We sell gas chromatographs coupled to mass spectrometers, and our customers' laboratories want to run them overnight without an operator. We need a GC-MS autosampler: a robot that prepares liquid samples and injects them by syringe.

1. Volume is 800 a year. This is a premium instrument; reliability comes before price, but waste is not welcome.
2. It is carried by the chromatograph alone; the spectrometer stands at its left, no higher. The top is 438 mm wide and 450 mm above the bench. It has four M6 threads, 14 mm deep. From the front left one, with x to the right and y to the rear, they lie at (0, 0), (0, 65), (372, 0) and (372, 65).
3. It injects into all four inlets, at x 145 and 241, y -302 and -195, 5 mm above that top. The needle goes at least 40 mm in.
4. Stations may be placed anywhere in an area of at least 600 by 250 mm, crossed in 2 s or less. Taught points repeat within 0.2 mm.
5. Payload is 0.65 kg.
6. It takes 100 µL gas-tight syringes with a 60 mm scale and a 0.64 by 85 mm needle, sets doses in 0.01 µL steps, and changes between three syringes unattended.
7. It holds at least 90 vials of 12 by 32 mm and 12 of 22.5 by 75.5 mm, in racks of microplate footprint.
8. It rinses with at least two solvents, heats six large vials to 180 °C while shaking them at up to 750 rpm, and mixes one at 2,000 rpm.
9. It stays within 1,050 mm wide, 950 mm deep and 1.5 m above the bench, and weighs at most 30 kg equipped. Nothing moves out past its front outline.
10. It runs from our 36 V, 200 W supply. A stop control cuts motion and heat until the user confirms.

The maker is an instrument builder with machining, sheet metal and assembly. Its regular suppliers offer castings, mouldings, extrusions, printed parts, circuit boards, springs and finishing.

# The design

**What the inlets and parked syringes ask of the travel**

The vertical stroke comes first. A carried tool must pass over parked ones, whose tops stand 788 mm above the bench. I put the raised needle guide at 815 mm, which leaves 27 mm. From there the guide comes down 360 mm to an inlet at 455 mm. The needle then goes on for 52 mm, of which 7 mm is the gap between its tip and the guide's end, so it enters 45 mm. That makes 412 mm, and I provide 424.

In plan the needle covers 700 by 280 mm. The worst load case is the head run fully out to the front with 0.65 kg in it.

**A bridge, not a jointed arm**

A jointed arm standing 100 mm behind a 600 by 250 mm field needs √(300² + 350²) = 461 mm of reach. There, 0.2 mm is 0.025° at the shoulder, and the 424 mm vertical slide would still hang on its end. I choose three straight axes: a beam along the instrument, an arm across it and a vertical head.

The cross arm could telescope, which would save depth behind but put a second set of guides in the error chain. One rigid arm is simpler. It reaches 317 mm behind the beam when drawn back, and the depth limit allows that.

The beam is 850 mm long and stands on two legs bolted to the given M6 threads. Its left end hangs free over the spectrometer. Stations clamp to a dovetail under the beam, so they can be shifted along it wherever no leg stands.

**Carrying an extended head**

I estimate the head at 4 kg. With payload it gives 4.65 × 9.81 × 0.35 = 16 N m about the beam. Two 12 mm rails 60 mm apart take this as 266 N a rail, or 133 N for each of the four blocks. One rail would have to take it as twist.

The arm's 15 mm rail runs in two blocks 68 mm apart. The head hangs 353 mm ahead of the front one, so that block sees 45.6 × (353 + 68) / 68 = 282 N. These blocks are preloaded.

The carriage leaves the beam by a slot at the rear, so the top and front stay closed against spills.

**Driving the two long axes**

An 8 mm screw, 800 mm long, whirls near 1,500 rpm, while 600 mm in 2 s asks for over 300 mm/s, or 1,800 rpm at 10 mm lead. A 16 mm screw of longer lead would do, but weighs over 1 kg; a toothed belt weighs 25 g.

A 50 W servomotor of 0.13 N m drives a 4:1 belt stage and a 20-tooth pulley of 3 mm pitch. Its radius is 9.55 mm, so 0.13 × 4 / 0.00955 = 54 N, about 49 N after losses. About 7 kg at 5 m/s² needs 35 N.

Y uses the same drive unit with a module 1 pinion and a rack in the arm. It gives 0.52 / 0.010 = 52 N, about 45 N after losses, and moving about 6 kg at 4 m/s² needs 24 N.

**The vertical axis and its long lever**

Z has a shorter span, so a screw works. At 300 mm/s the 8 × 10 screw turns at 1,800 rpm; even a 6 mm core over its 441 mm span whirls only near 3,600. The 0.15 N m motor gives 2π × 0.15 / 0.010 = 94 N, about 65 N after friction. Holder and payload weigh about 16 N, and the rest is for piercing septa. A power-off brake stops the needle from dropping.

The price of reaching deep is leverage. The two 9 mm blocks are 53 mm apart and the guide's end is 461 mm below their middle, so 0.01 mm of play across them becomes 0.09 mm there.

**Dosing and guarding the needle**

A small servomotor turns a 2 mm lead screw. With 2,000 counts a turn, one count is 1 µm, or 0.0017 µL in this syringe. A second motor moves the needle guide, which rests on the vial or inlet while the needle passes through. A brass steady holds the thin needle at half its length, until the rising guide takes it along.

**Holding a syringe that pushes back**

Magnets alone would make the simplest tool change, but the plunger can push with 75 N, away from the holder. A sliding steel latch therefore enters a groove in the tool's stud. The push acts 16.5 mm to one side of the stud, and the tool's edge is 6.5 mm to the other. Pried over that edge, the stud sees 75 × 23 / 6.5 = 265 N. Its 2.2 mm thread relief carries this at 70 MPa. Even trebled by the notch that is 210 MPa, and hardened 420 steel yields above 1,000 MPa, which leaves room for tightening.

The latch needs no motor. The park holds its pin while Y moves the tool 7 mm into or out of its keyholes. Small magnets keep the tool seated while the latch is open.

**Heat and shaking**

The incubator's aluminium block has six wells and two 40 W cartridges. It weighs about 0.26 kg, so a 160 K rise takes 0.26 × 900 × 160 / 80 = 470 s before losses and vials. Steatite spacers keep heat from the table, and a 5 mm aerogel jacket keeps it from the shell. A cut-out at 230 °C is in series with the heaters. A brass crank with 1.5 mm throw carries its own counterweight. An eye on the needle guide slides the lid open, so the lid needs no drive.

In the mixer a tall vial sees 6.7 g. A full one has its centre about 35 mm up, so a 22 mm deep well would end 13 mm below it, and the vial could be thrown out, glass and solvent together. The well is therefore 47 mm deep and ends 12 mm above the centre. This makes the acetal block 50 mm high and about 135 g, and the half disc on the mixer's crank has a radius of 19.5 mm to balance it.

**Making 800 a year**

- Beam, cross arm, head spine and carriage are 6063 extrusions. At this volume the dies should pay for themselves, which quotes have yet to show, and they leave seats, holes and the carriage's neck to mill. Both X rail seats are milled in one setting, so they stay parallel.
- Holder and tool plates are milled 6061, because their bores must agree.
- The beam's covers, the cable carriers and the terminal's bracket are laser-cut and folded.
- Head covers, terminal shells and small racks are moulded. Shells and racks have draft; the head's cover and window have none and are drawn off aslant.
- Rails, motors, belts, bearings, syringes and heaters are bought.

**Wires that move**

Each long axis has a flat cable in a rolling loop, clamped at both ends. The bend radii are 18 mm in the beam and 13 mm in arm and head, for cable 0.3 mm thick. Drive boards on the carriage and in the head keep motor wiring short, so only supply and bus flex along beam and arm. The head's loop carries the lines of the two small motors, their sensor and the tool.

**Assembly and service**

The rails go into the beam from its right end and the carriage runs on from the left; then rear panel, cover and left end close it. The arm is set on dowels, which square Y to X. The head is built on its spine and joins the arm with four screws and two dowels. Stations, guard and terminal come last. A syringe is changed from above by a knurled nut, without tools.

**Check against the brief**

The model that follows doesn't yet have the three changes named below; all three hold up its release.

- Mounting: met, on the four given threads, with 10 mm of their 14 mm depth in use. Even if all 26 kg hung at the guard's front left corner, one rear screw would see at most 26 × 9.81 × 806 / 372 × 441 / 150 = 1.6 kN, and an M6 of A2-70 yields near 9 kN.
- Inlets: 45 mm deep, met at the front pair. Missed at the rear pair with all stations fitted, because mixer and incubator stand over them and one must be taken off. This kept every station on one beam, but both, 86 and 119 mm wide, must move clear of the rear inlets. The width limit leaves only 1,050 − 953 = 97 mm for a longer beam, so the other stations must close up too, and a new layout has to show that all fit.
- Area: met for the needle, 700 by 280 mm, but missed for stations, because a clamp can't sit where a leg stands. A narrow station there needs a bracket that holds it beside its clamp, and the twist on that clamp has to be worked out. Crossing: met by calculation, 600 / 500 + 0.1 = 1.3 s.
- Repeatability: to be tested; the Z lever is the main risk. If it proves too much, the Z blocks must be preloaded too.
- Payload: met, 16 N with the holder, within Z's 65 N. At full reach the front Y block's 282 N compares with a static rating of over 5 kN.
- Dose steps: missed. The encoder is fine enough, but the latch leaves 0.25 mm of play. If the plunger's push overcomes the magnets, that is 0.4 µL, and more if the tool tilts. The latch must get a ramp that draws the tool up without play, yet is too shallow for the stud's 265 N to push the latch open. Whether Y's 45 N can still free it at the park is to be tried.
- Syringe change: laid out for three tools, but not yet shown to work unattended; coupling and release must be tried with the changed latch.
- Vials: met, 108 small and 15 large. Solvents: met, three bottles.
- 180 °C and 750 rpm: to be tested. Mixing at 2,000 rpm: to be tested; the test must show that the 47 mm deep well keeps a tall vial in at 6.7 g.
- Size: met, 953 mm wide, 826 mm deep with the arm fully back, 1.36 m above the bench.
- Front outline: met, the head stops 8 mm inside the guard.
- Mass: about 26 kg by estimate; to be weighed.
- Supply: met only if the control never runs X and Y together with Z, and pauses the heaters while X and Y both speed up. That keeps the draw to an estimated 175 W of the 200 W, which is to be measured.
- Stop: provided for by a relay that stays open until the user confirms; to be tested.
- Reliability overnight: not shown; flat cables, belts and latch need an endurance run before release.
- Cost: not costed.

design.py (build123d, millimetres) builds the pieces and their assembly, and ends with product, the parts list, where each made piece names the folder of its shop programs. Its other words: bodies: what moves as one, the first standing still; joins: how the copies of a body hold; joints: a tree, each at 0 in the pose drawn; stops: copies that meet at the end of a range; loops: pins that close a linkage; couples: gears, screws, belts and cables; followers: pushed along until they touch; cables: drawn only; order: each copy with the way it comes from, and how far; show: about six seconds of the product at work; beside: lies by the product; yearly: how many are made in a year; spec: the ratings, loads, sizes and flows of such a product; drives: what moves each axis; tools: tool points with their payload. Part 1 of 5:

FILE: design.py
"""Autosampler, bolted to its gas chromatograph, with the mass spectrometer beside it."""

import functools
import math
from typing import NamedTuple

from build123d import *


# ---- Hosts, from the bench
GC_X, GC_Y, GC_TOP = (-38, 400), (-291, 340), 450
MS_X, MS_Y, MS_TOP = (-400, -50), (-295, 320), 445
HOST_FOOT, GC_FACE, MS_FACE, DOOR_TOP = 14, -314, -317, 400
INLETS = [(x, y) for y in (-197, -90) for x in (133, 229)]
MODULE, INLET_WELL = (83, 96, 12), 44
SUPPLY, SUPPLY_AT, MAINS_PLUG_X = (210, 85, 46), (150, 400, 0), 170

X_RANGE, Y_RANGE, Z_RANGE, PLUNGER_RANGE, GUIDE_RANGE = (-470, 230), (-5, 275), (-4, 420), (0, 80), (0, 76)

# ---- Beam: x from its middle, y from its front, z from its underside
BEAM_L, BEAM_D, BEAM_H, BEAM_Z, END_T, SKIN = 850, 88, 98, 790, 16, 1.5
BEAM_END = BEAM_L / 2 - END_T
DOVETAIL_Y, DOVETAIL_H, DOVETAIL_LEAN = (14, 66), 6, 30
EDGE_R = 0.5  # on the lower edges of beam and cross arm, which a hand meets
FLOOR_T, BOX_Y, RAIL_SEAT, X_RAIL_Z = 3, 18, 19, (18, 78)
BEAM_PORTS = [(9, 32), (9, 90.5), (72, 5.5)]
SLOT_Z = (68, 90)  # the carriage leaves between rear panel and cover lip
X_RAIL_L, X_RAIL_FROM, X_BELT_Z, IDLER_X = 780, -400, 46, -392
X_BUFFERS, X_BUFFER_D = [(36, 46), (39.5, 78)], (10, 15)  # left on the carriage's web, right on the root of its tongue
X_SENSOR, X_MAGNET_Z, SENSOR_L = (-377, 48), 10.5, 16  # at the left buffer the carriage's magnet stands beside and above the Hall element
COVER_PLAY = 0.8  # between the beam's top and the cover that slides over it
MAIN_BOARD, MAIN_BOARD_AT, BOARD_T = (250, 42), (185, 65, 15), 1.6
MAIN_HOLES = [(x, y) for x in (-120, -2, 120) for y in (-16.5, 14.5)]
SOCKETS = {"power": (-102, 14, 15), "bus": (-72, 18, 15), "station": (-48, 20, 11), "heater": (-20, 20, 11),
           "terminal": (22, 18, 15), "host": (52, 18, 15), "network": (92, 18, 15)}  # x, width, height
RJ45_SOCKETS = ("bus", "terminal", "host")
SOCKET_PEGS = [(3, 14.4, 0, ("power",)), (3, 16.4, 0, ("heater",)), (3, 16.4, 4.7, ("station",)),
               (3.2, 13.3, 11.4, RJ45_SOCKETS), (3.2, 10.1, 11.4, ("network",))]  # Mini-Fit Jr. for the supply alone, Micro-Fit and RJ45
MAIN_PLUGS = {"flat": (-102, -16), "sensor": (-82, -16), "encoder": (90, -16), "motor": (107, -15)}

# ---- Miniature ball guides: rail width, height, hole pitch, counterbore depth; block width, length, height, hole pattern, and its underside's height over the seat
MGN9, MGN12, MGN15 = (9, 6.5, 20, 3.5, 20, 29, 10, (10, 15), 2), (12, 8, 25, 4.5, 27, 35, 13, (15, 20), 3), (15, 10, 40, 4.5, 32, 42, 16, (20, 25), 4)
SEAT_STOCK, SHOULDER_H = 0.5, 2  # each rail lies on a milled seat, against a milled shoulder
Z_SHOULDER_H = 1.5  # the MGN9 blocks pass over it

# ---- Seats of the F686 and 684 bearings (N7) and of the polymer bushes (H7; the bushes come oversize)
F686_SEAT, SMALL_SEAT, BUSH_SEAT, BUSH_D = 12.99, 8.99, 8.01, 8.05

# ---- Drive unit of X and Y: z along the output shaft, x toward the motor
DRIVE_CENTRES, DRIVE_W, DRIVE_BACK, DRIVE_H, DRIVE_PLATE = 40, 32, 20, 32, 4
SERVO_D, SERVO_L, SERVO_PCD = 45, 27, 22
TAKE_UP = 0.5  # the servo slides this far either way in its slots to tension the stage belt
SHAFT_D, SHAFT_Z, SHAFT_FLAT, HUB_D, HUB_SCREW_Z, TEETH_Z = 6, (-10, 52.5), 2.5, 14, 39, (44.5, 52.5)
SMALL_TEETH, LARGE_TEETH, STAGE_PITCH, STAGE_Z, BELT_W = 15, 60, 2, -6.3, 6
SMALL_BORE, SMALL_FLAT = 4.02, 1.51  # the small pulley slips on the servo's flatted shaft of 4 and is bonded
X_TEETH, X_PITCH, X_BELT_T = 20, 3, 1.3
PINION_TEETH, MODULE_Y, BACKLASH = 20, 1, 0.06
SMALL_D, LARGE_D = (round(n * STAGE_PITCH / math.pi - 0.51, 2) for n in (SMALL_TEETH, LARGE_TEETH))
X_PULLEY_D = round(X_TEETH * X_PITCH / math.pi - 0.76, 2)
PINION_R = PINION_TEETH * MODULE_Y / 2

# ---- Carriage and cross arm: x from the carriage's middle, y and z as on the beam
CAR_X, CAR_W, WEB_Y, TONGUE_Z, NECK_X, NECK_Y = 110, 78, (32, 41.5), (72, 84), (-14, 13), (90, 128)
WEB_Z, WEB_FOOT, RIB_W, RIB_NECK_Z = (4.5, 94), (39, 13), 15, 88  # the web's foot is thinner, to pass the home sensor
HUB_NOTCH = (5, 20, 6.5)  # depth, height and radius; the X pulley's hub enters it while the right buffer gives
SADDLE_DOWELS = [(-8, 95), (7, 123)]  # they set Y square to X
DECK_X, DECK_Y, DECK_Z, PAD_RIGHT, PAD_TOP = (-14.5, 52), (5, 176), (100, 109), 19, 115
Y_RAIL_X, Y_BLOCK_Y, PINION_AT = 2.5, (26, 94), (34, 109)
ARM_X, ARM_Y, ARM_Z, ARM_WALL, ARM_PLATE_T = (-18, 56), (-2, 396), (102, 153), 2.5, 6
ARM_L = ARM_Y[1] - ARM_Y[0]
ARM_PAD, ARM_PAD_AT = (20, 10, 2), (4, 109)  # on the arm plate; it meets the deck's front
Y_MAGNET_Z = 116  # on the arm plate, above the home sensor's face
ARM_PORTS = [(x, z) for x in (-12.5, 50.5) for z in (133, 147.5)]
Y_SEAT_Z, RACK_Z, RACK_W = PAD_TOP + MGN15[6], (112.5, 120.5), 10
RACK_X = PINION_AT[0] + PINION_R
RACK_BACK, LANE_X, MAST_X = RACK_X - MODULE_Y + RACK_W, (15, 46.5), 20.5
HOOD_X, HOOD_Y, HOOD_Z = (-15.5, 60), (92, 182), (33, 99.5)
CAR_BOARD, CAR_BOARD_AT = (66, 80), (22, 134, HOOD_Z[0] + 8)
CAR_HOLES = [(x, y) for x in (-25, 25) for y in (-35, 35)]
CAR_PLUGS = {"beam": (-26, -19), "sensor": (-27, -1), "arm": (-26, 17), "motor": (-12, 33), "encoder": (9, 33)}

# ---- Head: x and y from the needle line, z from its lower end
NEEDLE_X, NEEDLE_Y, HEAD_Z = 111, -52, 815
SPINE_X, SPINE_Y, SPINE_H, BACK_Y, COLUMN_X, WALL = (-30, 65), (-70, 44), 507, 40, 39, 2.5
FRONT_X, FRONT_Y, COVER_CROWN, WINDOW_CROWN, WINDOW_H = 36, -79, 7, 5, 215
CAP_Z, CAP_DRAFT, CAP_TOP, CAP_STEP, CAP_BEVEL = 495, 1.5, (536, 544.5), (527, 543.5), (28, 45, 7)
SEAM_GAP = 0.6  # cover and window stand off the column by this, which leaves room for the vestiges of their gates
INSIDE_R = WALL / 2  # in the corners of cover, window and cap
COVER_Z, LAMP_X, LAMP_Z = (WINDOW_H + 0.5, CAP_Z), (45, 61), (500.5, 521.5)
Z_SEAT_X, Z_RAIL_Y, Z_RAIL_Z, Z_BLOCK_Z = 56, -43, (0, SPINE_H), (435, 488)
Z_SCREW_AT, Z_SCREW_D, Z_LEAD = (42, 19), 8, 10
SLIDE_X, SLIDE_Y, SLIDE_TOP, NUT_BLOCK_Z = (38, 46), (-58, -3), 503, (428, 437)
NUT_DOWELS = [(y, sum(NUT_BLOCK_Z) / 2) for y in (-29, -6.5)]  # they take the Z force and its moment
THRUST_Z, Z_FLANGE_Z, Z_MOTOR, Z_MOTOR_HOLES, FOOT_PLATE_Z = (447, 459), (480, 485), (38, 48), 31, (0, 6)
COUPLING_Z = (463, 481)
HEAD_BOARD, HEAD_BOARD_AT = (45, 130), (-2.5, 35, 436)
HEAD_HOLES = [(x, y) for x in (-18, 18) for y in (-60.5, 60.5)]
HEAD_PLUGS = {"arm": (0, -58), "holder": (15, -34), "sensor": (17, -8), "brake": (17, 8), "encoder": (17, 25), "motor": (17, 43), "lamp": (0, 59)}
HOLDER_BOARD, HOLDER_BOARD_AT, HOLDER_HOLES = (52, 44), (SLIDE_X[0] - 5, sum(SLIDE_Y) / 2, 355), [(22, 17), (-22, 17), (22, -17)]
HOLDER_PLUGS = {"loop": (0, 15), "guide": (-14, 0), "plunger": (10, 0), "sensor": (-14, -14), "tool": (2, -14)}
HEAD_FIXINGS = [(x, z) for x in (-11, 19) for z in (87, 140)]
HEAD_DOWELS, HEAD_PORT = [(-9, 115), (45, 140)], (40.5, 114, 5, 20)  # the flat cable's bare end is pushed through the port
DOWEL_FIT, DOWEL_SLOT = 3.02, 4  # the spine takes one dowel in a reamed hole, the other in a slot that points at it

# ---- Rolling loops of high-flex flat cable (FFC), each between a fixed and a moving clamp
FLAT_T, WIDE_FLAT, NARROW_FLAT = 0.3, 17, 12.5  # 16 cores at 1 mm along beam and arm, 24 at 0.5 mm down the column
GRIP_L, GRIP_LIFT, LOOP_SPARE = 20, 1.2, 6  # a clamp's length, the cable's height in it, and what stays straight at the end of the travel
WIDE_GRIP_L = 14  # the wide cable's clamps are shorter, so that the carriage's stays clear of the X servo while the right buffer gives
X_LOOP_Z, X_GRIPS, HANGER_Y = 55.5, (-37, -27.5), 46  # the clamps' middles on the rear panel and on the carriage
TROUGH_X, TROUGH_Y, TROUGH_Z = (-405, 322), 43, (33, 44, 62)
Y_LOOP_Z, Y_GRIPS = 139, (60, 30)  # on the mast and in the arm
Z_LOOP_X, Z_GRIPS, FIN_Y, LOOP_BRACKET_Y = 54, (256, 462), (-2, -0.5), -31  # on the spine's fin and on the slide

# ---- Tool holder and tools: x and y from the needle line, z from the underside of the tool's adapter
TOOL_Z = 177
ADAPTER_X, ADAPTER_Y, ADAPTER_T = (-23, 21), (-34, 28), 8
BODY_STUD, GUIDE_STUD, CLOCK_ROD = (-16.5, -3), (0, 20), (-8, 13)
PARK_PINS, PARK_DETENT, CLOCK_DOWEL = [(10, -27), (-18, -10.5), (-18, 22)], (-18, 4), (10.5, 13.5)
STUD_D, STUD_H, BAR_D = 8, 16, 6
STUD_LAND, STUD_NECK, SOCKET_REACH, SOCKET_H, BAR_SPIGOT = 3, 5, 10, 16, 2.5  # the land is too short to wedge in the holder's bush
TOOL_BOARD, TOOL_BOARD_AT = (37, 17), (-1, -22, 4.9)
LOWER_Z, FOOT_Z, BARREL_D, BARREL_Z, NEEDLE_L = (-86, -80), (-172, -166), 6.5, (-81.5, 4), 85
GUIDE_TOP, PLUNGER_TOP, BUTTON_D, NUT_TOP = 28, 18, 10.5, 11.5
STEADY_Z, STEADY_PIN, STEADY_LIFT = (-125, -122), (0, 10), 36
HOLDER_LOW, HOLDER_TOP, COUPLER_T = (8, 18), (126, 134), 10
PLUNGER_SCREW, GUIDE_SCREW, STAY_BARS, CONTACTS = (0, -19), (-15, 20), [(17, -10), (17, 20)], (-14, -23)
TOOL_MAGNETS, STAY_BUSH_L, NEEDLE_BORE, LID_EYE = [(-16.5, 10), (8.5, -9)], 20, 0.8, (9.5, 22.5)
GUIDE_MAGNET, GUIDE_SENSOR = (10, 15), (15, 11)
PLUNGER_LEAD, GUIDE_LEAD, SMALL_MOTOR = 2, 6, (22, 50)
# The latch lies on the holder's bottom plate. The park holds its pin while Y moves the tool into or out of its seat, and so opens or shuts it
LATCH_Z, LATCH_TRAVEL, LATCH_PIN, LATCH_GUIDES, LATCH_DETENT, HOOK_D = (HOLDER_LOW[1], HOLDER_LOW[1] + 3), 7, (16, -37), [(9, -29), (9, 24.5)], (25, -21), 10
DETENT_L, BALL_D, BALL_OUT, DIMPLE_D = 9, 2.5, 0.8, 1.8  # M4 ball plungers, set from below with the tool in place
BALL_SEATED = math.sqrt(BALL_D ** 2 - DIMPLE_D ** 2) / 2  # how far the centre of a ball in its dimple lies under the face

# ---- Stations and legs: x from the station's middle, y and z as on the beam
PARK_X, FAST_X, SOLVENT_X, WASH_X, TRAY_X, MIXER_X, OVEN_X, LEG_X = -356, -270, -191, -112, 4, 157, 270, (-12, 360)
CLAW_W, CLAMP_W, WIDE_CLAMP_W, CLAMP_Y, CLAMP_LOW, CLAMP_HOLES, CLAMP_CROSS = 24, 32, 54, (14.5, 76), -26, (38, 56), (30.5, 69)
LEG_W, LEG_D, FOOT_T = 30, 44, 10
LEG_Y, HOST_TOP = sum(CLAMP_HOLES) / 2, GC_TOP - BEAM_Z
PARK_W, PARK_FRONT, PARK_Z, PARK_SLOTS, PARK_TEACH = 50, -321, (-56, -46), (-253, -154, -55), (0, -306)
PARK_SENSOR = (-9, -31)  # under the front edge of a seated tool's adapter
FAST_W, FAST_T, FAST_FRONT, FAST_TOP, FAST_WELLS, FAST_BLOCK_Z, PUMPS, LINER_DEPTH = 26, 6, -196, -60, (-124, -150), (-96, -66), [(-4, 20), (30, 20)], 18
BOTTLES_Y, BOTTLE_D, BOTTLE_H, SOLVENT_BAR_Z = (-52, -137, -222), 78, 58, (-122, -114)
WASH_VIALS_Y, WASH_W, WASH_FRONT, WASH_Z = [-53 - 28.5 * k for k in range(5)], 28, -205, (-92, -54)
TRAY_W, TRAY_Y, TRAY_Z, TRAY_SIDE, RACKS_Y, RACK_SEAT = 132, (-321, 20), (-141, -133), 6, (-89, -178.5, -268), -135
RACK_L, RACK_D, RACK_H = 127.8, 85.5, 25  # ANSI/SLAS 1 microplate footprint
RACK_KEYS, KEY_W, KEY_OUT = (0, 25), 7, 3  # lugs at a rack's front, so that it goes in one way only
CELLS, CELL_PITCH, CELL = (9, 6), (13.9, 13.9), 12.5  # for 12 x 32 vials
LARGE_WELLS, VIAL_D, WELL_D = [(25 * i, 27 * j) for j in (-1, 0, 1) for i in range(-2, 3)], 22.5, 23  # for 22.5 x 75.5 vials
SLIT = 0.8  # the pierced place in a septum
MIXER_W, MIXER_Y, MIXER_TOP, MIXER_FLOOR, MIXER_BLOCK_Y, MIXER_BLOCK = 86, (-156, -12), -60, (-127.5, -121.5), -123.5, (59, 42, 50)
MIXER_PLAY, SHELL_PLAY = 0.5, 0.3  # at each side: the mixer's base in its cover, and the incubator's base and top in its shell
MIXER_SPACERS = [(-19, -22), (-35, -95), (35, -95)]
OVEN_W, OVEN_Y, OVEN_BASE, OVEN_FLOOR, OVEN_TOP, OVEN_BLOCK_Y, LID_TRAVEL = 97, (-114, 40), (-148, -134), -142, (-56, -48), -76, 78
OVEN_WELLS = [(25 * i, 12.5 * j) for j in (-1, 1) for i in (-1, 0, 1)]
LID_KNOB, OVEN_VENTS, OVEN_VENT = (8, -105), (-35, 35), (11, 2.5)
OVEN_WALL, HEATING_BLOCK, BREAK_H, JACKET_T, OVEN_LEAD = 2, (77, 53, 60), 6, 5, (-29, 20)
HEATERS, HEATER, PROBES_Z = (-12.5, 12.5), (6.5, 50), 46  # cartridges between the wells; sensor and cut-out are screwed in behind them
# Mixer and incubator: a balanced crank under the block's middle, a table between thrust washers, and two slots at its rear against turning
THROW, SHAKER_T, SHAKER_DROP, CRANK_Z, MIXER_WEIGHT_R, OVEN_WEIGHT_R = 1.5, 3, 20, (-13.5, -4.5), 19.5, 26
CRANK_PINS = (4, 3.98)  # the mixer's is pressed into its bearing; the incubator's, which no anvil can back, slips in
POST_D, THRUST_T, TABLE_PLAY, MIXER_POST_H, OVEN_POST_H, MOTOR_PLATE_T = 6, 1.5, 0.15, 11, 5, 6
POST_TOP = THRUST_T + TABLE_PLAY
MIXER_SLOTS, OVEN_SLOTS, OVEN_RESTS = [(-20, 45), (20, 45)], [(-30, 70), (30, 70)], [(-30, -19), (30, -19)]
GROMMET_D, GROMMET_L = 7, 6

# ---- Guard and terminal
GUARD_X, GUARD_FRONT, GUARD_Z, GUARD_W, GUARD_WALL, CORNER = 434, -421, (-23, 2), 12, 2, 24
GUARD_REAR, CORNER_SCREW = 64, 14
TERMINAL, TERMINAL_WALL, TERMINAL_TILT, TERMINAL_AT = (68, 158, 12), 2.2, 18, (473, -29, 872)
BRACKET_T = 5
SCREEN, SCREEN_Y, KEY, WHEEL_D, WHEEL_Y = (52, 66), 33, (21, 10), 32, -50
KEYS = [(x, y) for x in (-13.5, 13.5) for y in (-11, -25)]
TERMINAL_BOARD, TERMINAL_POSTS = (60, 151), [(x, y) for x in (-25, 25) for y in (-71, 71)]
STATUS_LIGHT, STATUS_SLOT = (-22, -56), (2, 7)
TERMINAL_PLUGS = {"lead": (0, -66), "display": (0, 58)}
MAT_T, KEY_WEB_W, KEY_WEB_T = 1.2, 1.5, 0.4  # each key hangs in a thin web, clear of the board
SWITCH_H, PIP_GAP = 2.5, 0.3  # a PTS810 switch, and the room between it and the key's pip
ENCODER_TIP, WHEEL_GAP = 14, 1.2  # the wheel seats on the shaft's tip, and its skirt leaves room for the push switch's travel


# ---- Where the sub-assemblies stand
def frame(origin, z=(0, 0, 1), x=None):
    return Plane(origin, x_dir=x or ((0, 1, 0) if abs(z[0]) > 0.9 else (1, 0, 0)), z_dir=z).location


def station(x):
    return Pos(x, 0, BEAM_Z)


BEAM, CAR, HEAD = station(0), station(CAR_X), Pos(NEEDLE_X, NEEDLE_Y, HEAD_Z)
PARK, FAST, SOLVENT, WASH, TRAY, MIXER, OVEN = map(station, (PARK_X, FAST_X, SOLVENT_X, WASH_X, TRAY_X, MIXER_X, OVEN_X))
LEGS = [station(x) for x in LEG_X]
X_DRIVE = frame((BEAM_END - DRIVE_BACK, 74, X_BELT_Z), (0, -1, 0), (-1, 0, 0))
Y_DRIVE = frame((*PINION_AT, DECK_Z[0] - DRIVE_H), x=(0, 1, 0))
DRIVES = [BEAM * X_DRIVE, CAR * Y_DRIVE]
HEAD_ON_CAR = CAR.inverse() * HEAD
HOLDER = HEAD * Pos(0, 0, TOOL_Z)
TOOLS = [HOLDER, *(PARK * Pos(0, y, PARK_Z[1]) for y in PARK_SLOTS[:2])]
TRAY_CLAMPS, OVEN_CLAMPS, PARK_CLAMPS = (TRAY_W - CLAMP_W) / 2, 50 - CLAMP_W / 2, 14
CLAMPS = [*LEGS, FAST, SOLVENT, WASH, MIXER, *(at * Pos(side * x, 0, 0) for at, x in ((TRAY, TRAY_CLAMPS), (OVEN, OVEN_CLAMPS)) for side in (-1, 1))]
MIXER_SHAKER = Pos(0, MIXER_BLOCK_Y, MIXER_FLOOR[1] + MIXER_POST_H + SHAKER_T)
OVEN_SHAKER = Pos(0, OVEN_BLOCK_Y, OVEN_FLOOR + OVEN_POST_H + SHAKER_T)
SHAKERS = [MIXER * MIXER_SHAKER, OVEN * OVEN_SHAKER]
SHAKER_MOTORS = [at * Pos(0, 0, -SHAKER_DROP) * Rot(0, 180, 0) for at in SHAKERS]
TABLES = [at * Pos(0, -THROW) for at in SHAKERS]  # each servo parks its crank to the front, on the encoder's index
HANDSET = Pos(*TERMINAL_AT) * Rot(90 - TERMINAL_TILT, 0, 0)
SENSOR_SEATS = {"x": (BEAM, Pos(*X_SENSOR, FLOOR_T)), "y": (CAR, frame((34, DECK_Y[0] + 10, DECK_Z[1]), x=(0, 1, 0))),
                "z": (HEAD, frame((30, BACK_Y, NUT_BLOCK_Z[1] + 1), (0, -1, 0))), "guide": (HOLDER, frame((*GUIDE_SENSOR, HOLDER_TOP[0]), (0, 0, -1)))}


# ---- Screws: one entry places the screws, their clearance holes and their threads. Set screws, and all screws in the shakers, get thread locker.
class Screws(NamedTuple):
    kind: str
    d: float
    length: float
    grip: float  # from the head's seat to the start of the thread that takes it
    way: str  # the way the shank points
    at: list  # the heads' seats in their sub-assembly
    frames: list
    sunk: float = 0  # depth of the counterbore


CAP, BUTTON, FLUSH, SET, TAPPING = "ISO4762", "ISO7380", "ISO10642", "ISO4026", "TAPPING"
PITCH = {2: 0.4, 2.5: 0.45, 3: 0.5, 4: 0.7, 5: 0.8, 6: 1}
CLEARANCE = {2: 2.4, 2.2: 2.6, 2.5: 2.9, 2.9: 3.4, 3: 3.4, 4: 4.5, 5: 5.5, 6: 6.6}
CAP_HEAD, COUNTERBORE = {2: 3.8, 2.5: 4.5, 3: 5.5, 4: 7, 5: 8.5, 6: 10}, {2.9: 6.2, 3: 6.2, 4: 8, 5: 9.5, 6: 11}
WAYS = {sign + name: Vector(*(step * (name == axis) for axis in "XYZ")) for sign, step in (("+", 1), ("-", -1)) for name in "XYZ"}


def ring(radius, count, start=0):
    return [(radius * math.cos(a), radius * math.sin(a)) for a in (math.radians(start + 360 * k / count) for k in range(count))]


def corners(a, b):
    return [(i * a / 2, j * b / 2) for i in (-1, 1) for j in (-1, 1)]


X_BLOCKS = [(side * (CAR_W - MGN12[5]) / 2, z) for z in X_RAIL_Z for side in (-1, 1)]
X_RAIL_HOLES = [X_RAIL_FROM + 10 + MGN12[2] * k for k in range(31)]
Y_RAIL_HOLES = [ARM_Y[0] + 17 + MGN15[2] * k for k in range(10)]
Z_RAIL_HOLES = [Z_RAIL_Z[0] + 10 + MGN9[2] * k for k in range(25)]
CLAMP_SEAT = CLAMP_LOW + 14.5
SCREWS = {
    # beam
    "X rail screw": Screws(CAP, 3, 10, 3.5, "-Y", [(x, RAIL_SEAT + 3.5, z) for z in X_RAIL_Z for x in X_RAIL_HOLES[::2]], [BEAM]),
    "Left end screw": Screws(CAP, 4, 20, 11, "+X", [(-BEAM_END - 11, y, z) for y, z in BEAM_PORTS], [BEAM], 5),
    "Right end screw": Screws(CAP, 4, 20, 11, "-X", [(BEAM_END + 11, y, z) for y, z in BEAM_PORTS], [BEAM], 5),
    "X drive screw": Screws(CAP, 4, 20, 11, "-X", [(BEAM_END + 11, y, X_BELT_Z + z) for y in (49, 65) for z in (-10, 10)], [BEAM], 5),
    "Beam cover screw": Screws(BUTTON, 3, 6, SKIN, "+Z", [(x, 8.5, 0) for x in (-395, -140, 110, 395)], [BEAM]),
    "Rear panel screw": Screws(BUTTON, 3, 5, SKIN, "-Y", [(x, BEAM_D, 7.5) for x in (-390, -195, 0, 195, 390)], [BEAM]),
    "Trough screw": Screws(TAPPING, 2.9, 6.5, SKIN, "-Y", [(x, BEAM_D, TROUGH_Z[0] + 3.5) for x in (-380, -210, -40, 130, 300)], [BEAM]),
    "Tensioner screw": Screws(CAP, 3, 8, 3, "-Y", [(IDLER_X + x, BOX_Y + 3, X_BELT_Z) for x in (20, 36)], [BEAM]),
    "Idler screw": Screws(BUTTON, 4, 16, 8.5, "-Y", [(IDLER_X, BOX_Y + 11.5, X_BELT_Z)], [BEAM]),
    "Main board screw": Screws(CAP, 3, 6, BOARD_T, "-Z", [(MAIN_BOARD_AT[0] + x, MAIN_BOARD_AT[1] + y, MAIN_BOARD_AT[2] + BOARD_T) for x, y in MAIN_HOLES], [BEAM]),
    "Servo screw": Screws(BUTTON, 3, 8, DRIVE_PLATE, "+Z", [(DRIVE_CENTRES + x, y, 0) for x, y in ring(SERVO_PCD / 2, 3)], DRIVES),
    "Hub set screw": Screws(SET, 3, 4, 0, "-Y", [(0, SHAFT_FLAT + 4, HUB_SCREW_Z)], DRIVES),
    "Wheel set screw": Screws(SET, 3, 8, 0, "-Y", [(0, SHAFT_FLAT + 8, STAGE_Z)], DRIVES),
    "Sensor screw": Screws(FLUSH, 3, 8, 4, "-Z", [(3.5, 0, 4)], [at * seat for at, seat in SENSOR_SEATS.values()]),
    # carriage and cross arm
    "X block screw": Screws(CAP, 3, 10, 7, "-Y", [(x + i, WEB_FOOT[0], z + j) for x, z in X_BLOCKS for i, j in corners(*MGN12[7])], [CAR], 2.5),
    "Belt clamp screw": Screws(TAPPING, 2.9, 13, 7, "-Y", [(x, WEB_FOOT[0], 60.3) for x in (2, 19)], [CAR], 2.5),
    "Hanger screw": Screws(TAPPING, 2.9, 16, 12, "-Z", [(-35, y, TONGUE_Z[1]) for y in (53, 61)], [CAR]),
    "Saddle screw": Screws(CAP, 4, 40, 28, "+Z", [(x, y, TONGUE_Z[0]) for x, y in ((6.5, 96), (-7.5, 122), (3, 112))], [CAR]),
    "Y block screw": Screws(CAP, 3, 8, 5, "+Z", [(Y_RAIL_X + j, y + i, PAD_TOP - 5) for y in Y_BLOCK_Y for i, j in corners(*MGN15[7])], [CAR], 10),
    "Y drive screw": Screws(CAP, 3, 12, 5.5, "-Z", [(PINION_AT[0] + x, PINION_AT[1] + y, DECK_Z[0] + 5.5) for x, y in ((-11.5, 11.5), (11.5, 11.5), (0, -16))], [CAR], 3.5),
    "Mast screw": Screws(BUTTON, 3, 8, SKIN, "-Z", [(x, Y_GRIPS[0], DECK_Z[1] + SKIN) for x in (28.5, 36.5)], [CAR]),
    "Hood screw": Screws(BUTTON, 3, 8, SKIN, "+X", [(HOOD_X[0], y, 92) for y in (103, 113)], [CAR]),
    "Carriage board screw": Screws(CAP, 3, 6, BOARD_T, "-Z", [(CAR_BOARD_AT[0] + x, CAR_BOARD_AT[1] + y, CAR_BOARD_AT[2] + BOARD_T) for x, y in CAR_HOLES], [CAR]),
    "Y rail screw": Screws(CAP, 3, 12, 5.5, "+Z", [(Y_RAIL_X, y, Y_SEAT_Z - 5.5) for y in Y_RAIL_HOLES], [CAR]),
    "Rack screw": Screws(CAP, 3, 14, 8, "+Z", [(RACK_X + 5.5, 17 + 90 * k, RACK_Z[0]) for k in range(5)], [CAR]),
    "Arm plate screw": Screws(FLUSH, 4, 16, ARM_PLATE_T, "+Y", [(x, ARM_Y[0] - ARM_PLATE_T, z) for x, z in ARM_PORTS], [CAR]),
    "Arm cap screw": Screws(FLUSH, 4, 12, 4, "-Y", [(x, ARM_Y[1] + 4, z) for x, z in ARM_PORTS], [CAR]),
    # head
    "Head screw": Screws(CAP, 4, 10, 4, "+Y", [(x, BACK_Y, z) for x, z in HEAD_FIXINGS], [HEAD]),
    "Z rail screw": Screws(CAP, 3, 8, 3, "+X", [(Z_SEAT_X - 3, Z_RAIL_Y, z) for z in (*Z_RAIL_HOLES[:22:2], Z_RAIL_HOLES[23])], [HEAD]),
    "Z block screw": Screws(CAP, 3, 6, 3.5, "+X", [(SLIDE_X[1] - 3.5, Z_RAIL_Y + j, z + i) for z in Z_BLOCK_Z for i, j in corners(*MGN9[7])], [HEAD], 4.5),
    "Z bracket screw": Screws(FLUSH, 4, 12, 4, "-Y", [(Z_SCREW_AT[0] + x, SPINE_Y[1], sum(THRUST_Z) / 2) for x in (-13, 13)], [HEAD]),
    "Foot plate screw": Screws(BUTTON, 3, 12, 4, "-Y", [(Z_SCREW_AT[0] + x, SPINE_Y[1], sum(FOOT_PLATE_Z) / 2) for x in (-9, 13)], [HEAD]),
    "Z motor screw": Screws(CAP, 3, 8, 3, "-Z", [(Z_SCREW_AT[0] + x, Z_SCREW_AT[1] + y, Z_FLANGE_Z[1] + 3) for x, y in corners(Z_MOTOR_HOLES, Z_MOTOR_HOLES)], [HEAD]),
    "Coupling set screw": Screws(SET, 3, 4, 0, "+Y", [(Z_SCREW_AT[0], Z_SCREW_AT[1] - flat - 4, z) for flat, z in ((2.5, COUPLING_Z[0] + 4), (2, COUPLING_Z[1] - 4))], [HEAD]),
    "Z nut screw": Screws(BUTTON, 3, 12, 4, "-Z", [(Z_SCREW_AT[0] + x, Z_SCREW_AT[1], NUT_BLOCK_Z[1] + 4) for x in (-11, 11)], [HEAD]),
    "Nut block screw": Screws(CAP, 3, 12, 6, "+X", [(SLIDE_X[0] - 6, y, sum(NUT_BLOCK_Z) / 2) for y in (-23, -12.5)], [HEAD]),
    "Loop bracket screw": Screws(BUTTON, 3, 8, SKIN, "+X", [(SLIDE_X[0] - SKIN, -44, Z_GRIPS[1] + z) for z in (-6, 6)], [HEAD]),
    "Head board screw": Screws(CAP, 3, 5, BOARD_T, "+Y", [(HEAD_BOARD_AT[0] + x, HEAD_BOARD_AT[1] - BOARD_T, HEAD_BOARD_AT[2] + y) for x, y in HEAD_HOLES], [HEAD]),
    "Holder board screw": Screws(CAP, 3, 5, BOARD_T, "+X", [(HOLDER_BOARD_AT[0] - BOARD_T, HOLDER_BOARD_AT[1] - x, HOLDER_BOARD_AT[2] + y) for x, y in HOLDER_HOLES], [HEAD]),
    "Head cover screw": Screws(BUTTON, 3, 6, WALL, "+X", [(SPINE_X[0] - WALL, -12, z) for z in (WINDOW_H + 20, 355, CAP_Z - 20)], [HEAD]),
    "Window screw": Screws(BUTTON, 3, 6, WALL, "+X", [(SPINE_X[0] - WALL, -12, z) for z in (20, WINDOW_H - 20)], [HEAD]),
    "Head cap screw": Screws(BUTTON, 3, 6, 2.7, "-Y", [(x, SPINE_Y[1] + 2.7, CAP_Z + 6) for x in (-12, 50)], [HEAD]),
    # holder and tools
    "Holder screw": Screws(CAP, 3, 12, 4.8, "-X", [(SLIDE_X[1] - 3.2, y, sum(z) / 2) for z in (HOLDER_LOW, HOLDER_TOP) for y in (-28, -11)], [HOLDER], 3.2),
    "Stay top screw": Screws(CAP, 3, 12, 8 - BAR_SPIGOT, "-Z", [(*at, HOLDER_TOP[1]) for at in STAY_BARS], [HOLDER]),
    "Stay foot screw": Screws(CAP, 3, 10, 6.5 - BAR_SPIGOT, "+Z", [(*at, HOLDER_LOW[0] + 3.5) for at in STAY_BARS], [HOLDER], 3.5),
    "Latch pin screw": Screws(BUTTON, 3, 8, 3, "-Z", [(*LATCH_PIN, LATCH_Z[1])], [HOLDER]),
    "Small motor screw": Screws(CAP, 2, 12, 8, "+Z", [(x + side * i, y + side * j, HOLDER_TOP[0]) for (x, y), (i, j) in ((PLUNGER_SCREW, (9, 0)), (GUIDE_SCREW, (0, 9))) for side in (-1, 1)], [HOLDER]),
    "Adapter screw": Screws(CAP, 3, 10, 4.5, "-Z", [(10, y, 4.5) for y in (-2, 6)], TOOLS, 3.5),
    "Lower plate screw": Screws(CAP, 3, 12, 6, "+Z", [(10, y, LOWER_Z[0]) for y in (-2, 6)], TOOLS),
    "Guide foot screw": Screws(FLUSH, 3, 12, 6, "+Z", [(*GUIDE_STUD, FOOT_Z[0])], TOOLS),
    # legs and stations
    "Claw screw": Screws(CAP, 5, 16, 9, "+Y", [(0, 5.5, -13)], [*CLAMPS, *(PARK * Pos(x, 0, 0) for x in (-PARK_CLAMPS, PARK_CLAMPS))], 5.5),
    "Clamp screw": Screws(CAP, 5, 25, 14.5, "-Z", [(0, y, CLAMP_SEAT) for y in CLAMP_HOLES], [*LEGS, SOLVENT, MIXER], 5.5),
    "Leg screw": Screws(FLUSH, 5, 25, FOOT_T, "+Z", [(0, y, HOST_TOP) for y in CLAMP_HOLES], LEGS),
    "Host screw": Screws(CAP, 6, 20, FOOT_T, "-Z", [(0, y, HOST_TOP + FOOT_T) for y in (105, 170)], LEGS),
    "Park clamp screw": Screws(CAP, 5, 45, CLAMP_SEAT - PARK_Z[1], "-Z", [(x, y, CLAMP_SEAT) for x in (-PARK_CLAMPS, PARK_CLAMPS) for y in CLAMP_HOLES], [PARK], 5.5),
    "Park rib screw": Screws(BUTTON, 3, 12, 5, "-X", [(PARK_W / 2 + 5, y, sum(PARK_Z) / 2) for y in (-312, -210, -111, -12, 66)], [PARK]),
    "Pump box screw": Screws(CAP, 5, 30, 14.5 + FAST_T, "-Z", [(0, y, CLAMP_SEAT) for y in CLAMP_HOLES], [FAST]),
    "Pump set screw": Screws(SET, 3, 4, 0, "+Y", [(x, y - 14, -60) for x, y in PUMPS], [FAST]),
    "Wash block screw": Screws(BUTTON, 3, 14, FAST_T, "-Z", [(0, y, FAST_TOP) for y in (-108, FAST_FRONT + 5)], [FAST]),
    "Solvent bar screw": Screws(CAP, 5, 16, 8, "+Z", [(0, y, SOLVENT_BAR_Z[0]) for y in (4, 32)], [SOLVENT]),
    "Seat screw": Screws(FLUSH, 4, 10, 4, "-Z", [(0, y, SOLVENT_BAR_Z[1] + 4) for y in BOTTLES_Y], [SOLVENT]),
    "Wash clamp screw": Screws(CAP, 5, 50, CLAMP_SEAT - WASH_Z[1], "-Z", [(0, y, CLAMP_SEAT) for y in CLAMP_HOLES], [WASH]),
    "Wash toe screw": Screws(BUTTON, 5, 12, 4, "-Z", [(0, -24, WASH_Z[1] + 4)], [WASH]),
    "Tray clamp screw": Screws(BUTTON, 4, 16, TRAY_SIDE, "+X", [(-TRAY_W / 2 - TRAY_SIDE, y, -17) for y in CLAMP_CROSS], [TRAY]),
    "Tray floor screw": Screws(FLUSH, 3, 14, TRAY_SIDE, "+X", [(-TRAY_W / 2 - TRAY_SIDE, y, -137.5) for y in (-316, -223, -134, -36)], [TRAY]),
    "Tray back screw": Screws(FLUSH, 4, 16, TRAY_SIDE, "+X", [(-TRAY_W / 2 - TRAY_SIDE, y, z) for y, z in ((15, -34), (-12, -127.5))], [TRAY]),
    "Mixer base screw": Screws(CAP, 5, 16, 6, "+Z", [(0, y, MIXER_FLOOR[0]) for y in (4, 32)], [MIXER]),
    "Mixer cover screw": Screws(BUTTON, 3, 6, SKIN, "-Z", [(*at, MIXER_TOP) for at in MIXER_SPACERS], [MIXER]),
    "Mixer block screw": Screws(CAP, 3, 25, 22, "-Z", [(x, 16, 22) for x in (-24.5, 24.5)], TABLES[:1], MIXER_BLOCK[2] - 22),
    "Mixer table screw": Screws(BUTTON, 4, 25, MIXER_POST_H + SHAKER_T + POST_TOP + 1, "-Z", [(*at, POST_TOP + 1) for at in MIXER_SLOTS], SHAKERS[:1]),
    "Shaker motor screw": Screws(FLUSH, 3, 10, MOTOR_PLATE_T, "-Z", [(x, 0, MOTOR_PLATE_T - SHAKER_DROP) for x in (-9.5, 9.5)], SHAKERS),
    "Eccentric set screw": Screws(SET, 3, 4, 0, "+Y", [(0, -5.5, CRANK_Z[0] + 4)], SHAKERS),
    "Table post screw": Screws(BUTTON, 4, 16, OVEN_POST_H + SHAKER_T + POST_TOP + 1, "-Z", [(*at, POST_TOP + 1) for at in OVEN_SLOTS + OVEN_RESTS], SHAKERS[1:]),
    "Motor plate screw": Screws(CAP, 4, 12, MOTOR_PLATE_T, "+Z", [(*at, -SHAKER_DROP) for at in corners(44, 54)], SHAKERS[1:]),
    "Heating block screw": Screws(CAP, 4, 16, SHAKER_T + BREAK_H, "+Z", [(x, 0, -SHAKER_T) for x in (-33, 33)], TABLES[1:]),
    "Oven clamp screw": Screws(BUTTON, 4, 16, 8, "+X", [(-58, y, -17) for y in CLAMP_CROSS], [OVEN]),
    "Oven base screw": Screws(CAP, 4, 16, 9, "+Z", [(x, y, OVEN_BASE[1] - 9) for x in (-54, 54) for y in (-30, 30)], [OVEN], 5),
    "Oven shell screw": Screws(BUTTON, 3, 6, OVEN_WALL, "+X", [(-OVEN_W / 2, y, OVEN_BASE[1] + 5) for y in (-100, -60)], [OVEN]),
    "Oven top screw": Screws(BUTTON, 3, 8, OVEN_WALL, "+X", [(-OVEN_W / 2, y, OVEN_TOP[0] - 3.5) for y in (-104, -40)], [OVEN]),
    "Lid stop screw": Screws(CAP, 3, 10, 0, "+Z", [(0, 28, OVEN_TOP[0])], [OVEN]),
    # guard and terminal
    "Guard bracket screw": Screws(CAP, 4, 12, 4.5, "+X", [(-BEAM_L / 2 - 4.5, y, 17) for y in (20, 52)], [BEAM], 4.5),
    "Guard bar screw": Screws(BUTTON, 4, 10, GUARD_WALL, "+X", [(-GUARD_X - GUARD_WALL, y, sum(GUARD_Z) / 2) for y in (14, 54)], [BEAM]),
    "Corner screw": Screws(TAPPING, 2.9, 9.5, GUARD_WALL, "+Z", [(side * x, y, GUARD_Z[0]) for side in (-1, 1) for x, y in ((GUARD_X + 6, GUARD_FRONT + CORNER + CORNER_SCREW), (GUARD_X + GUARD_W - CORNER - CORNER_SCREW, GUARD_FRONT + 6))], [BEAM]),
    "Terminal bracket screw": Screws(BUTTON, 4, 12, BRACKET_T, "-X", [(BEAM_L / 2 + BRACKET_T - TERMINAL_AT[0], -9, z) for z in (-50, -66)], [HANDSET]),
    "Terminal back screw": Screws(BUTTON, 3, 6, TERMINAL_WALL, "-Z", [(x, -9, TERMINAL_WALL - TERMINAL[2]) for x in (-14, 14)], [HANDSET]),
    "Terminal screw": Screws(TAPPING, 2.2, 9.5, 2.5 + BOARD_T, "+Z", [(x, y, -2.5) for x, y in TERMINAL_POSTS], [HANDSET]),
}
# These stand on both sides; the table lists the left ones.
for name in ("Tray clamp screw", "Tray floor screw", "Tray back screw", "Oven clamp screw", "Oven shell screw", "Oven top screw", "Guard bracket screw", "Guard bar screw"):
    SCREWS["Right " + name.lower()] = SCREWS[name]._replace(way="-X", at=[(-x, y, z) for x, y, z in SCREWS[name].at])


# ---- Features
ADD, CUT, KEEP = Mode.ADD, Mode.SUBTRACT, Mode.INTERSECT
PLANES = {"X": Plane.YZ, "Y": Plane.XZ, "Z": Plane.XY}


def outline(*points, less=()):
    """A sketch through corners (u, v) or (u, v, radius); ("arc", u, v) is a point on an arc between its neighbours."""
    def wire(points):
        spans, count = [], len(points)
        for k, p in enumerate(points):
            if p[0] == "arc" or len(p) == 2:
                spans.append([Vector(*p[-2:])] * 2)
                continue
            here = Vector(*p[:2])
            a, b = ((Vector(*points[(k + step) % count][:2]) - here).normalized() for step in (-1, 1))
            half = math.radians(a.get_angle(b)) / 2
            spans.append([here + a * (p[2] / math.tan(half)), here + (a + b).normalized() * (p[2] / math.sin(half) - p[2]), here + b * (p[2] / math.tan(half))])
        edges = []
        for k, span in enumerate(spans):
            after = spans[(k + 1) % count]
            if points[k][0] == "arc":
                edges.append(Edge.make_three_point_arc(spans[k - 1][-1], span[0], after[0]))
                continue
            if len(span) == 3:
                edges.append(Edge.make_three_point_arc(*span))
            if points[(k + 1) % count][0] != "arc" and (after[0] - span[-1]).length > 1e-6:
                edges.append(Edge.make_line(span[-1], after[0]))
        return Wire(edges)

    return Face(wire(points), [wire(hole) for hole in less])


def box(u, v, radius=0):
    """The corners of a rectangle over the spans u and v."""
    return [(a, b, radius) if radius else (a, b) for a, b in ((u[0], v[0]), (u[1], v[0]), (u[1], v[1]), (u[0], v[1]))]


def about(size, middle=0):
    return (middle - size / 2, middle + size / 2)


def keyhole(x, y, width, d, shift):
    """A slot with its round end at (x, y), which leads to an eye of diameter d that lies shift further along y."""
    way, half = math.copysign(1, shift), width / 2
    throat = y + shift - way * math.sqrt(d ** 2 - width ** 2) / 2
    return [(x - half, y), ("arc", x, y - way * half), (x + half, y), (x + half, throat), ("arc", x, y + shift + way * d / 2), (x - half, throat)]


def prism(axis, points, span, mode=ADD, less=()):
    """Extrudes an outline in (y, z), (x, z) or (x, y) along X, Y or Z over the span."""
    way = WAYS["+" + axis]
    extrude(Pos(way * span[0]) * (PLANES[axis] * outline(*points, less=less)), span[1] - span[0], dir=way, mode=mode)


def block(x, y, z, radius=0, mode=ADD):
    prism("Z", box(x, y, radius), z, mode)


def drafted(points, z, angle, mode=ADD):
    """Extrudes an anticlockwise outline from z[0] to z[1], narrowing by the draft angle."""
    face = Pos(0, 0, z[0]) * outline(*points)
    way = Vector(0, 0, math.copysign(1, z[1] - z[0]))
    extrude(face if face.normal_at().dot(way) > 0 else -face, abs(z[1] - z[0]), dir=way, taper=angle, mode=mode)


def turned(profile, at=((0, 0, 0),), way="+Z", mode=ADD, on=Location()):
    """Revolves an outline in (radius, z) and stands it on each point, its axis along the way."""
    solid = Solid.revolve(Plane.XZ * outline(*profile), 360, Axis.Z)
    add([on * frame(Vector(*point), tuple(WAYS[way])) * solid for point in at], mode=mode)


def steps(*rows):
    """The outline of a stepped round from rows (diameter, from, to)."""
    return [(0, rows[0][1]), *dict.fromkeys(p for d, a, b in rows for p in ((d / 2, a), (d / 2, b))), (0, rows[-1][2])]


def rod(d, span, at=((0, 0, 0),), way="+Z", mode=ADD, on=Location()):
    turned(steps((d, *span)), at, way, mode, on)


def hole(d, depth, at, way="-Z", on=Location()):
    rod(d, (0, depth), at, way, CUT, on)


def seat(d, depth, at, way="-Z", lead=0.4):
    """A reamed or bored seat with its lead-in."""
    turned([(0, 0), (d / 2 + lead, 0), (d / 2, lead), (d / 2, depth), (0, depth)], at, way, CUT)


def drill_point(d):
    return d / 2 / math.tan(math.radians(70))


def tapped(d, depth, at, way="-Z", on=Location()):
    """A blind thread, with the tap drill's run-out and point."""
    core, end = d - PITCH[d], depth + 1.6 * PITCH[d]
    turned([*steps((d, 0, depth), (core, depth, end))[:-1], (0, end + drill_point(core))], at, way, CUT, on)


def clear(name, on=Location(), depth=None, plain=False):
    """Clearance holes for these screws, with their countersinks or counterbores."""
    s = SCREWS[name]
    r, depth = CLEARANCE[s.d] / 2, depth or s.grip
    if s.kind == FLUSH and not plain:
        turned([(0, 0), (1.12 * s.d, 0), (r, 1.12 * s.d - r), (r, depth), (0, depth)], s.at, s.way, CUT, on)
    else:
        turned(steps(*([(COUNTERBORE[s.d], -s.sunk, 0)] if s.sunk and not plain else []), (2 * r, 0, depth)), s.at, s.way, CUT, on)


def tap(name, on=Location(), through=None, port=False):
    """Threads for these screws: blind, through a wall of that thickness, or in an extruded port."""
    s = SCREWS[name]
    at, depth = [Vector(*p) + WAYS[s.way] * s.grip for p in s.at], s.length - s.grip + 1.6 * PITCH[s.d]
    if through or port:
        hole(s.d, through or depth, at, s.way, on)
    else:
        tapped(s.d, depth, at, s.way, on)


def folded(axis, path, t, span, radius=None):
    """Bent sheet along a path of corners on one face; the metal lies to the right of the path."""
    radius, path = radius or t, [Vector(*p) for p in path]
    ways = [(b - a).normalized() for a, b in zip(path, path[1:])]
    near, far = [], []
    for p, a, b in zip(path, [ways[0], *ways], [*ways, ways[-1]]):
        q = p + Vector(a.Y + b.Y, -a.X - b.X) * (t / (1 + a.dot(b)))
        turn = a.cross(b).Z
        near.append((p.X, p.Y, radius + t * (turn < 0)) if abs(turn) > 1e-6 else (p.X, p.Y))
        far.append((q.X, q.Y, radius + t * (turn > 0)) if abs(turn) > 1e-6 else (q.X, q.Y))
    prism(axis, near + far[::-1], span)


def piece(make):
    """Builds a piece once."""
    return functools.cache(make)


# ---- Standard parts
@piece
def make_screw(kind, d, length):
    tip = [(0, -length), (0.38 * d, -length), (d / 2, 0.12 * d - length)]
    with BuildPart() as part:
        if kind == CAP:
            top, r = d, CAP_HEAD[d] / 2
            turned([*tip, (d / 2, 0), (r, 0), (r, 0.9 * d), (r - 0.1 * d, d), (0, d)])
        elif kind == BUTTON:
            top = 0.55 * d
            turned([*tip, (d / 2, 0), (0.95 * d, 0), (0.95 * d, 0.08 * d), ("arc", 0.72 * d, 0.37 * d), (0.42 * d, top), (0, top)])
        elif kind == FLUSH:
            top = 0
            turned([*tip, (d / 2, -0.62 * d), (1.12 * d, 0), (0, 0)])
        elif kind == SET:
            top = 0
            turned([*tip, (d / 2, 0), (0, 0)])
        else:
            top = 0.83 * d
            turned([(0, -length), (0.1 * d, -length), (d / 2, 0.8 * d - length), (d / 2, 0), (0.95 * d, 0), (0.95 * d, 0.45 * d), (0.62 * d, top), (0, top)])
        prism("Z", ring({CAP: 0.48, SET: 0.29}.get(kind, 0.36) * d, 6), (top - 0.4 * d, top), CUT)
    return part.part


@piece
def make_sleeve(inside, outside, length, start=0):
    with BuildPart() as part:
        turned(box((inside / 2, outside / 2), (start, start + length)))
    return part.part


@piece
def make_pin(d, length, start=0, edge=0.3):
    with BuildPart() as part:
        rod(d, (start, start + length))
        chamfer(part.edges().filter_by(GeomType.CIRCLE), edge)
    return part.part


@piece
def make_flanged_ring():
    """Outer ring and shields of an F686; the flange lies under z = 0."""
    with BuildPart() as part:
        turned([(4.15, -0.7), (5.9, -0.7), (5.9, -1), (7.5, -1), (7.5, 0), (6.5, 0), (6.5, 4), (5.9, 4), (5.9, 3.7), (4.15, 3.7)])
    return part.part


@piece
def make_small_ring():
    """Outer ring and shields of a 684."""
    with BuildPart() as part:
        turned([(2.85, 0.3), (3.9, 0.3), (3.9, 0), (4.5, 0), (4.5, 4), (3.9, 4), (3.9, 3.7), (2.85, 3.7)])
    return part.part

@piece
def make_hex_post(height, stud, d=3):
    with BuildPart() as part:
        prism("Z", ring(3.17, 6), (0, height))
        rod(d, (-stud, 0))
        hole(d, min(height - 0.8, 6), [(0, 0, height)])
    return part.part


@piece
def make_nut(d, across, height):
    with BuildPart() as part:
        prism("Z", ring(across / math.sqrt(3), 6), (0, height))
        hole(d, height, [(0, 0, height)])
    return part.part


@piece
def make_grommet():
    """Its flange lies inside, on z = 0; the bore grips a 4 mm lead."""
    with BuildPart() as part:
        turned([(2, -GROMMET_L), (GROMMET_D / 2 - 0.5, -GROMMET_L), (GROMMET_D / 2, 1 - GROMMET_L), (GROMMET_D / 2, 0), (5, 0), (5, 1.5), (2, 1.5)])
    return part.part


@piece
def make_shoulder_screw():
    """DIN 923 M3 x 3; its shoulder stands on z = 0."""
    with BuildPart() as part:
        turned(steps((3, -4.5, 0), (4, 0, 3.1), (7, 3.1, 4.9)))
        block(about(8), about(0.8), (4, 4.9), mode=CUT)
    return part.part


@piece
def make_drill_bush():
    """DIN 179 A 8 x 10, with its entry at z = 0."""
    with BuildPart() as part:
        turned([(4.5, 0), (5.6, 0), (6.01, 0.8), (6.01, 10), (4.01, 10), (4.01, 0.8)])
    return part.part


@piece
def make_detent():
    """The body of a ball plunger, with its nose at z = 0."""
    r = BALL_D / 2 + 0.025
    with BuildPart() as part:
        turned([(0, -DETENT_L), (2, -DETENT_L), (2, 0), (r - 0.1, 0), (r, -0.3), (r, -2 * r), (0, -2 * r)])
        block(about(5), about(0.6), (-DETENT_L, 0.8 - DETENT_L), mode=CUT)
    return part.part


@piece
def make_ball():
    with BuildPart() as part:
        Sphere(BALL_D / 2)
    return part.part


@piece
def make_o_ring(inside, cord):
    with BuildPart() as part:
        Torus((inside + cord) / 2, cord / 2)
    return part.part


@piece
def make_buffer(d, length, stud_d, stud, socket=0):
    with BuildPart() as part:
        turned(steps((stud_d, -stud, 0), (d, 0, length)))
        if socket:
            hole(stud_d, socket, [(0, 0, length)])
    return part.part


@piece
def make_arm_pad():
    wide, high, thick = ARM_PAD
    with BuildPart() as part:
        block(about(wide), about(high), (0, thick), 1)
    return part.part


@piece
def make_rail(size, length, holes):
    """Along x from 0, on z = 0."""
    w, h, _, sunk = size[:4]
    with BuildPart() as part:
        half = [(w / 2, 0), (w / 2, h - 3.2), (w / 2 - 0.8, h - 2.4), (w / 2, h - 1.6), (w / 2, h)]
        prism("X", half + [(-y, z) for y, z in half[::-1]], (0, length))
        turned(steps((6, 0, sunk), (3.5, sunk, h)), [(x, 0, h) for x in holes], "-Z", CUT)
    return part.part


@piece
def make_guide_block(size):
    w, h, _, _, wide, long, high, pattern, low = size
    with BuildPart() as part:
        half = [(w / 2 + 0.05, low), (w / 2 + 0.05, h - 3), (w / 2 - 0.6, h - 2.4), (w / 2 + 0.05, h - 1.8), (w / 2 + 0.05, h + 0.05)]
        prism("X", [(-wide / 2, low), (-wide / 2, high), (wide / 2, high), (wide / 2, low), *half, *((-y, z) for y, z in half[::-1])], about(long))
        hole(3, 3.8, [(x, y, high) for x, y in corners(*pattern)])
    return part.part


@piece
def make_home_sensor():
    """Its element lies under the top face, at the end away from screw and lead"""
    with BuildPart() as part:
        block(about(SENSOR_L), about(8), (0, 4), 1)
        clear("Sensor screw")
    return part.part


@piece
def make_cable_clamp(width, length=GRIP_L):
    """Stuck on z = 0; the flat cable runs along x under its lid, and may be folded out to -y."""
    edge, (low, high) = width / 2, about(FLAT_T + 0.1, GRIP_LIFT)
    with BuildPart() as part:
        prism("X", [(-edge - 0.5, 0), (edge + 1.4, 0), (edge + 1.4, 2.6), (-edge - 0.5, 2.6), (-edge - 0.5, high), (edge + 0.2, high), (edge + 0.2, low), (-edge - 0.5, low)], about(length))
    return part.part


@piece
def make_board(size, holes=(), d=3.2):
    with BuildPart() as part:
        block(about(size[0]), about(size[1]), (0, BOARD_T), 3)
        if holes:
            hole(d, BOARD_T, [(x, y, BOARD_T) for x, y in holes])
    return part.part


@piece
def make_main_board():
    with BuildPart() as part:
        add(make_board(MAIN_BOARD, tuple(MAIN_HOLES)))
        for d, y, spread, names in SOCKET_PEGS:
            hole(d, BOARD_T, [(SOCKETS[name][0] + x, y, BOARD_T) for name in names for x in set(about(spread))])
    return part.part


def make_carriage_board():
    return make_board(CAR_BOARD, tuple(CAR_HOLES))


def make_head_board():
    return make_board(HEAD_BOARD, tuple(HEAD_HOLES))


def make_holder_board():
    return make_board(HOLDER_BOARD, tuple(HOLDER_HOLES))


@piece
def make_terminal_board():
    with BuildPart() as part:
        add(make_board(TERMINAL_BOARD, tuple(TERMINAL_POSTS), 2.7))
        hole(2.2, BOARD_T, [(0, WHEEL_Y + y, BOARD_T) for y in about(11.2)])  # for the lugs of an EC12 encoder
    return part.part


def make_tool_board():
    return make_board(TOOL_BOARD)


# ---- Beam
def flank(side, z):
    """The point at this height on the dovetail's front (0) or rear (1) flank."""
    return (DOVETAIL_Y[side] + (1 - 2 * side) * (z + DOVETAIL_H) * math.tan(math.radians(DOVETAIL_LEAN)), z)


@piece
def beam_profile(stock=0):
    """A torsion box with the rail seats and their shoulders, a floor, and the dovetail that legs and stations clamp to."""
    top, back, half = BEAM_H - SKIN - COVER_PLAY, BEAM_D - SKIN, MGN12[0] / 2
    lands = [p for z in X_RAIL_Z for p in ((BOX_Y, z - half - 3), (RAIL_SEAT + SHOULDER_H, z - half - 3), (RAIL_SEAT + SHOULDER_H, z - half + stock),
                                           (RAIL_SEAT + stock, z - half + stock), (RAIL_SEAT + stock, z + half - 0.5), (BOX_Y, z + half - 0.5))]
    with BuildPart() as part:
        prism("X", [(SKIN, SKIN, 2), (13.5, SKIN), (13.5, 0, EDGE_R), flank(0, 0), (*flank(0, -DOVETAIL_H), EDGE_R), (22, -DOVETAIL_H, EDGE_R), (22, 0, 1), (58, 0, 1), (58, -DOVETAIL_H, EDGE_R),
                    (*flank(1, -DOVETAIL_H), EDGE_R), flank(1, 0), (back, 0, EDGE_R), (back, 11.5), (83, 11.5), (83, FLOOR_T, 1), (76, FLOOR_T, 1), (76, 9.5, 3), (68, 9.5, 3), (68, FLOOR_T, 1), (BOX_Y, FLOOR_T, 1),
                    *lands, (BOX_Y, top, 1), (SKIN, top, 2)],
              (-BEAM_END, BEAM_END), less=[box((4, 12), (7, 27), 1), [(4, 37, 1), (14, 37, 1), (14, 68, 1), (12, 71), (12, 85.5, 1), (4, 85.5, 1)]])
        hole(3.3, 2 * BEAM_END, [(-BEAM_END, y, z) for y, z in BEAM_PORTS], "+X")
    return part.part


@piece
def make_beam():
    """Extrusion; both rail seats are milled in one setting."""
    with BuildPart() as part:
        add(beam_profile())
        tap("Left end screw", port=True)
        tap("Right end screw", port=True)
        tap("X rail screw", through=7)
        tap("Tensioner screw", through=4)
        tap("Beam cover screw", through=5.5)
        tap("Rear panel screw", through=3.5)
        tap("Sensor screw", SENSOR_SEATS["x"][1], through=FLOOR_T)
        hole(3, FLOOR_T, [(x, y, FLOOR_T) for x, y, _ in SCREWS["Main board screw"].at])
        hole(13, 4, [(IDLER_X, BOX_Y, X_BELT_Z)], "-Y")  # the idler's lock nut moves in it as the belt is tensioned
    return part.part


@piece
def make_beam_cover():
    with BuildPart() as part:
        folded("X", [(13, 0), (0, 0), (0, BEAM_H), (BEAM_D, BEAM_H), (BEAM_D, SLOT_Z[1])], SKIN, about(2 * BEAM_END - 0.6))
        clear("Beam cover screw")
    return part.part


@piece
def make_rear_panel():
    """Closes the beam under the carriage's slot, with the socket windows and vents"""
    with BuildPart() as part:
        folded("X", [(BEAM_D - 10, SLOT_Z[0]), (BEAM_D, SLOT_Z[0]), (BEAM_D, 0)], SKIN, about(2 * BEAM_END - 0.6))
        clear("Rear panel screw")
        clear("Trough screw")
        low = MAIN_BOARD_AT[2] + BOARD_T
        for x, w, h in SOCKETS.values():
            prism("Y", box(about(w, MAIN_BOARD_AT[0] + x), (low - 0.5, low + h), 1), (BEAM_D - SKIN, BEAM_D), CUT)
        for k in range(12):
            prism("Y", box(about(4, 100 + 22 * k), (46, 60), 1.5), (BEAM_D - SKIN, BEAM_D), CUT)
    return part.part


@piece
def make_trough():
    """The beam's flat loop stands on edge in it, clear of the main board"""
    (low, floor, top), back = TROUGH_Z, BEAM_D - SKIN
    with BuildPart() as part:
        folded("X", [(TROUGH_Y + SKIN, top), (TROUGH_Y + SKIN, floor), (back, floor), (back, low)], SKIN, TROUGH_X)
        block(about(WIDE_FLAT + 4, MAIN_BOARD_AT[0] + MAIN_PLUGS["flat"][0]), about(4, back - 9), (floor - SKIN, floor), 1.5, CUT)
        rod(2.2, (SKIN, 2 * SKIN), SCREWS["Trough screw"].at, "-Y", CUT)
    return part.part


def end_cap(side, pocket):
    x = sorted((side * BEAM_END, side * BEAM_L / 2))
    prism("X", [(0, 0, 3), (BEAM_D, 0, 1), (BEAM_D, BEAM_H, 3), (0, BEAM_H, 3)], x)
    prism("X", pocket, sorted((side * BEAM_END, side * (BEAM_END + 12))), CUT)
    tapped(4, 7, [(side * BEAM_END, *X_BUFFERS[side > 0])], "+X" if side > 0 else "-X")


@piece
def make_left_end():
    with BuildPart() as part:
        end_cap(-1, [(20, 66, 6), (43, 66, 1), (43, 43, 6), (84, 43, 6), (84, 92, 6), (20, 92, 6)])  # the flat loop's bend rolls into it
        clear("Left end screw")
        tap("Guard bracket screw")
    return part.part


@piece
def make_right_end():
    with BuildPart() as part:
        end_cap(1, box((52, 80), (66, 92), 6))
        clear("Right end screw")
        clear("X drive screw")
        tap("Right guard bracket screw")
        tap("Terminal bracket screw", BEAM.inverse() * HANDSET)
    return part.part
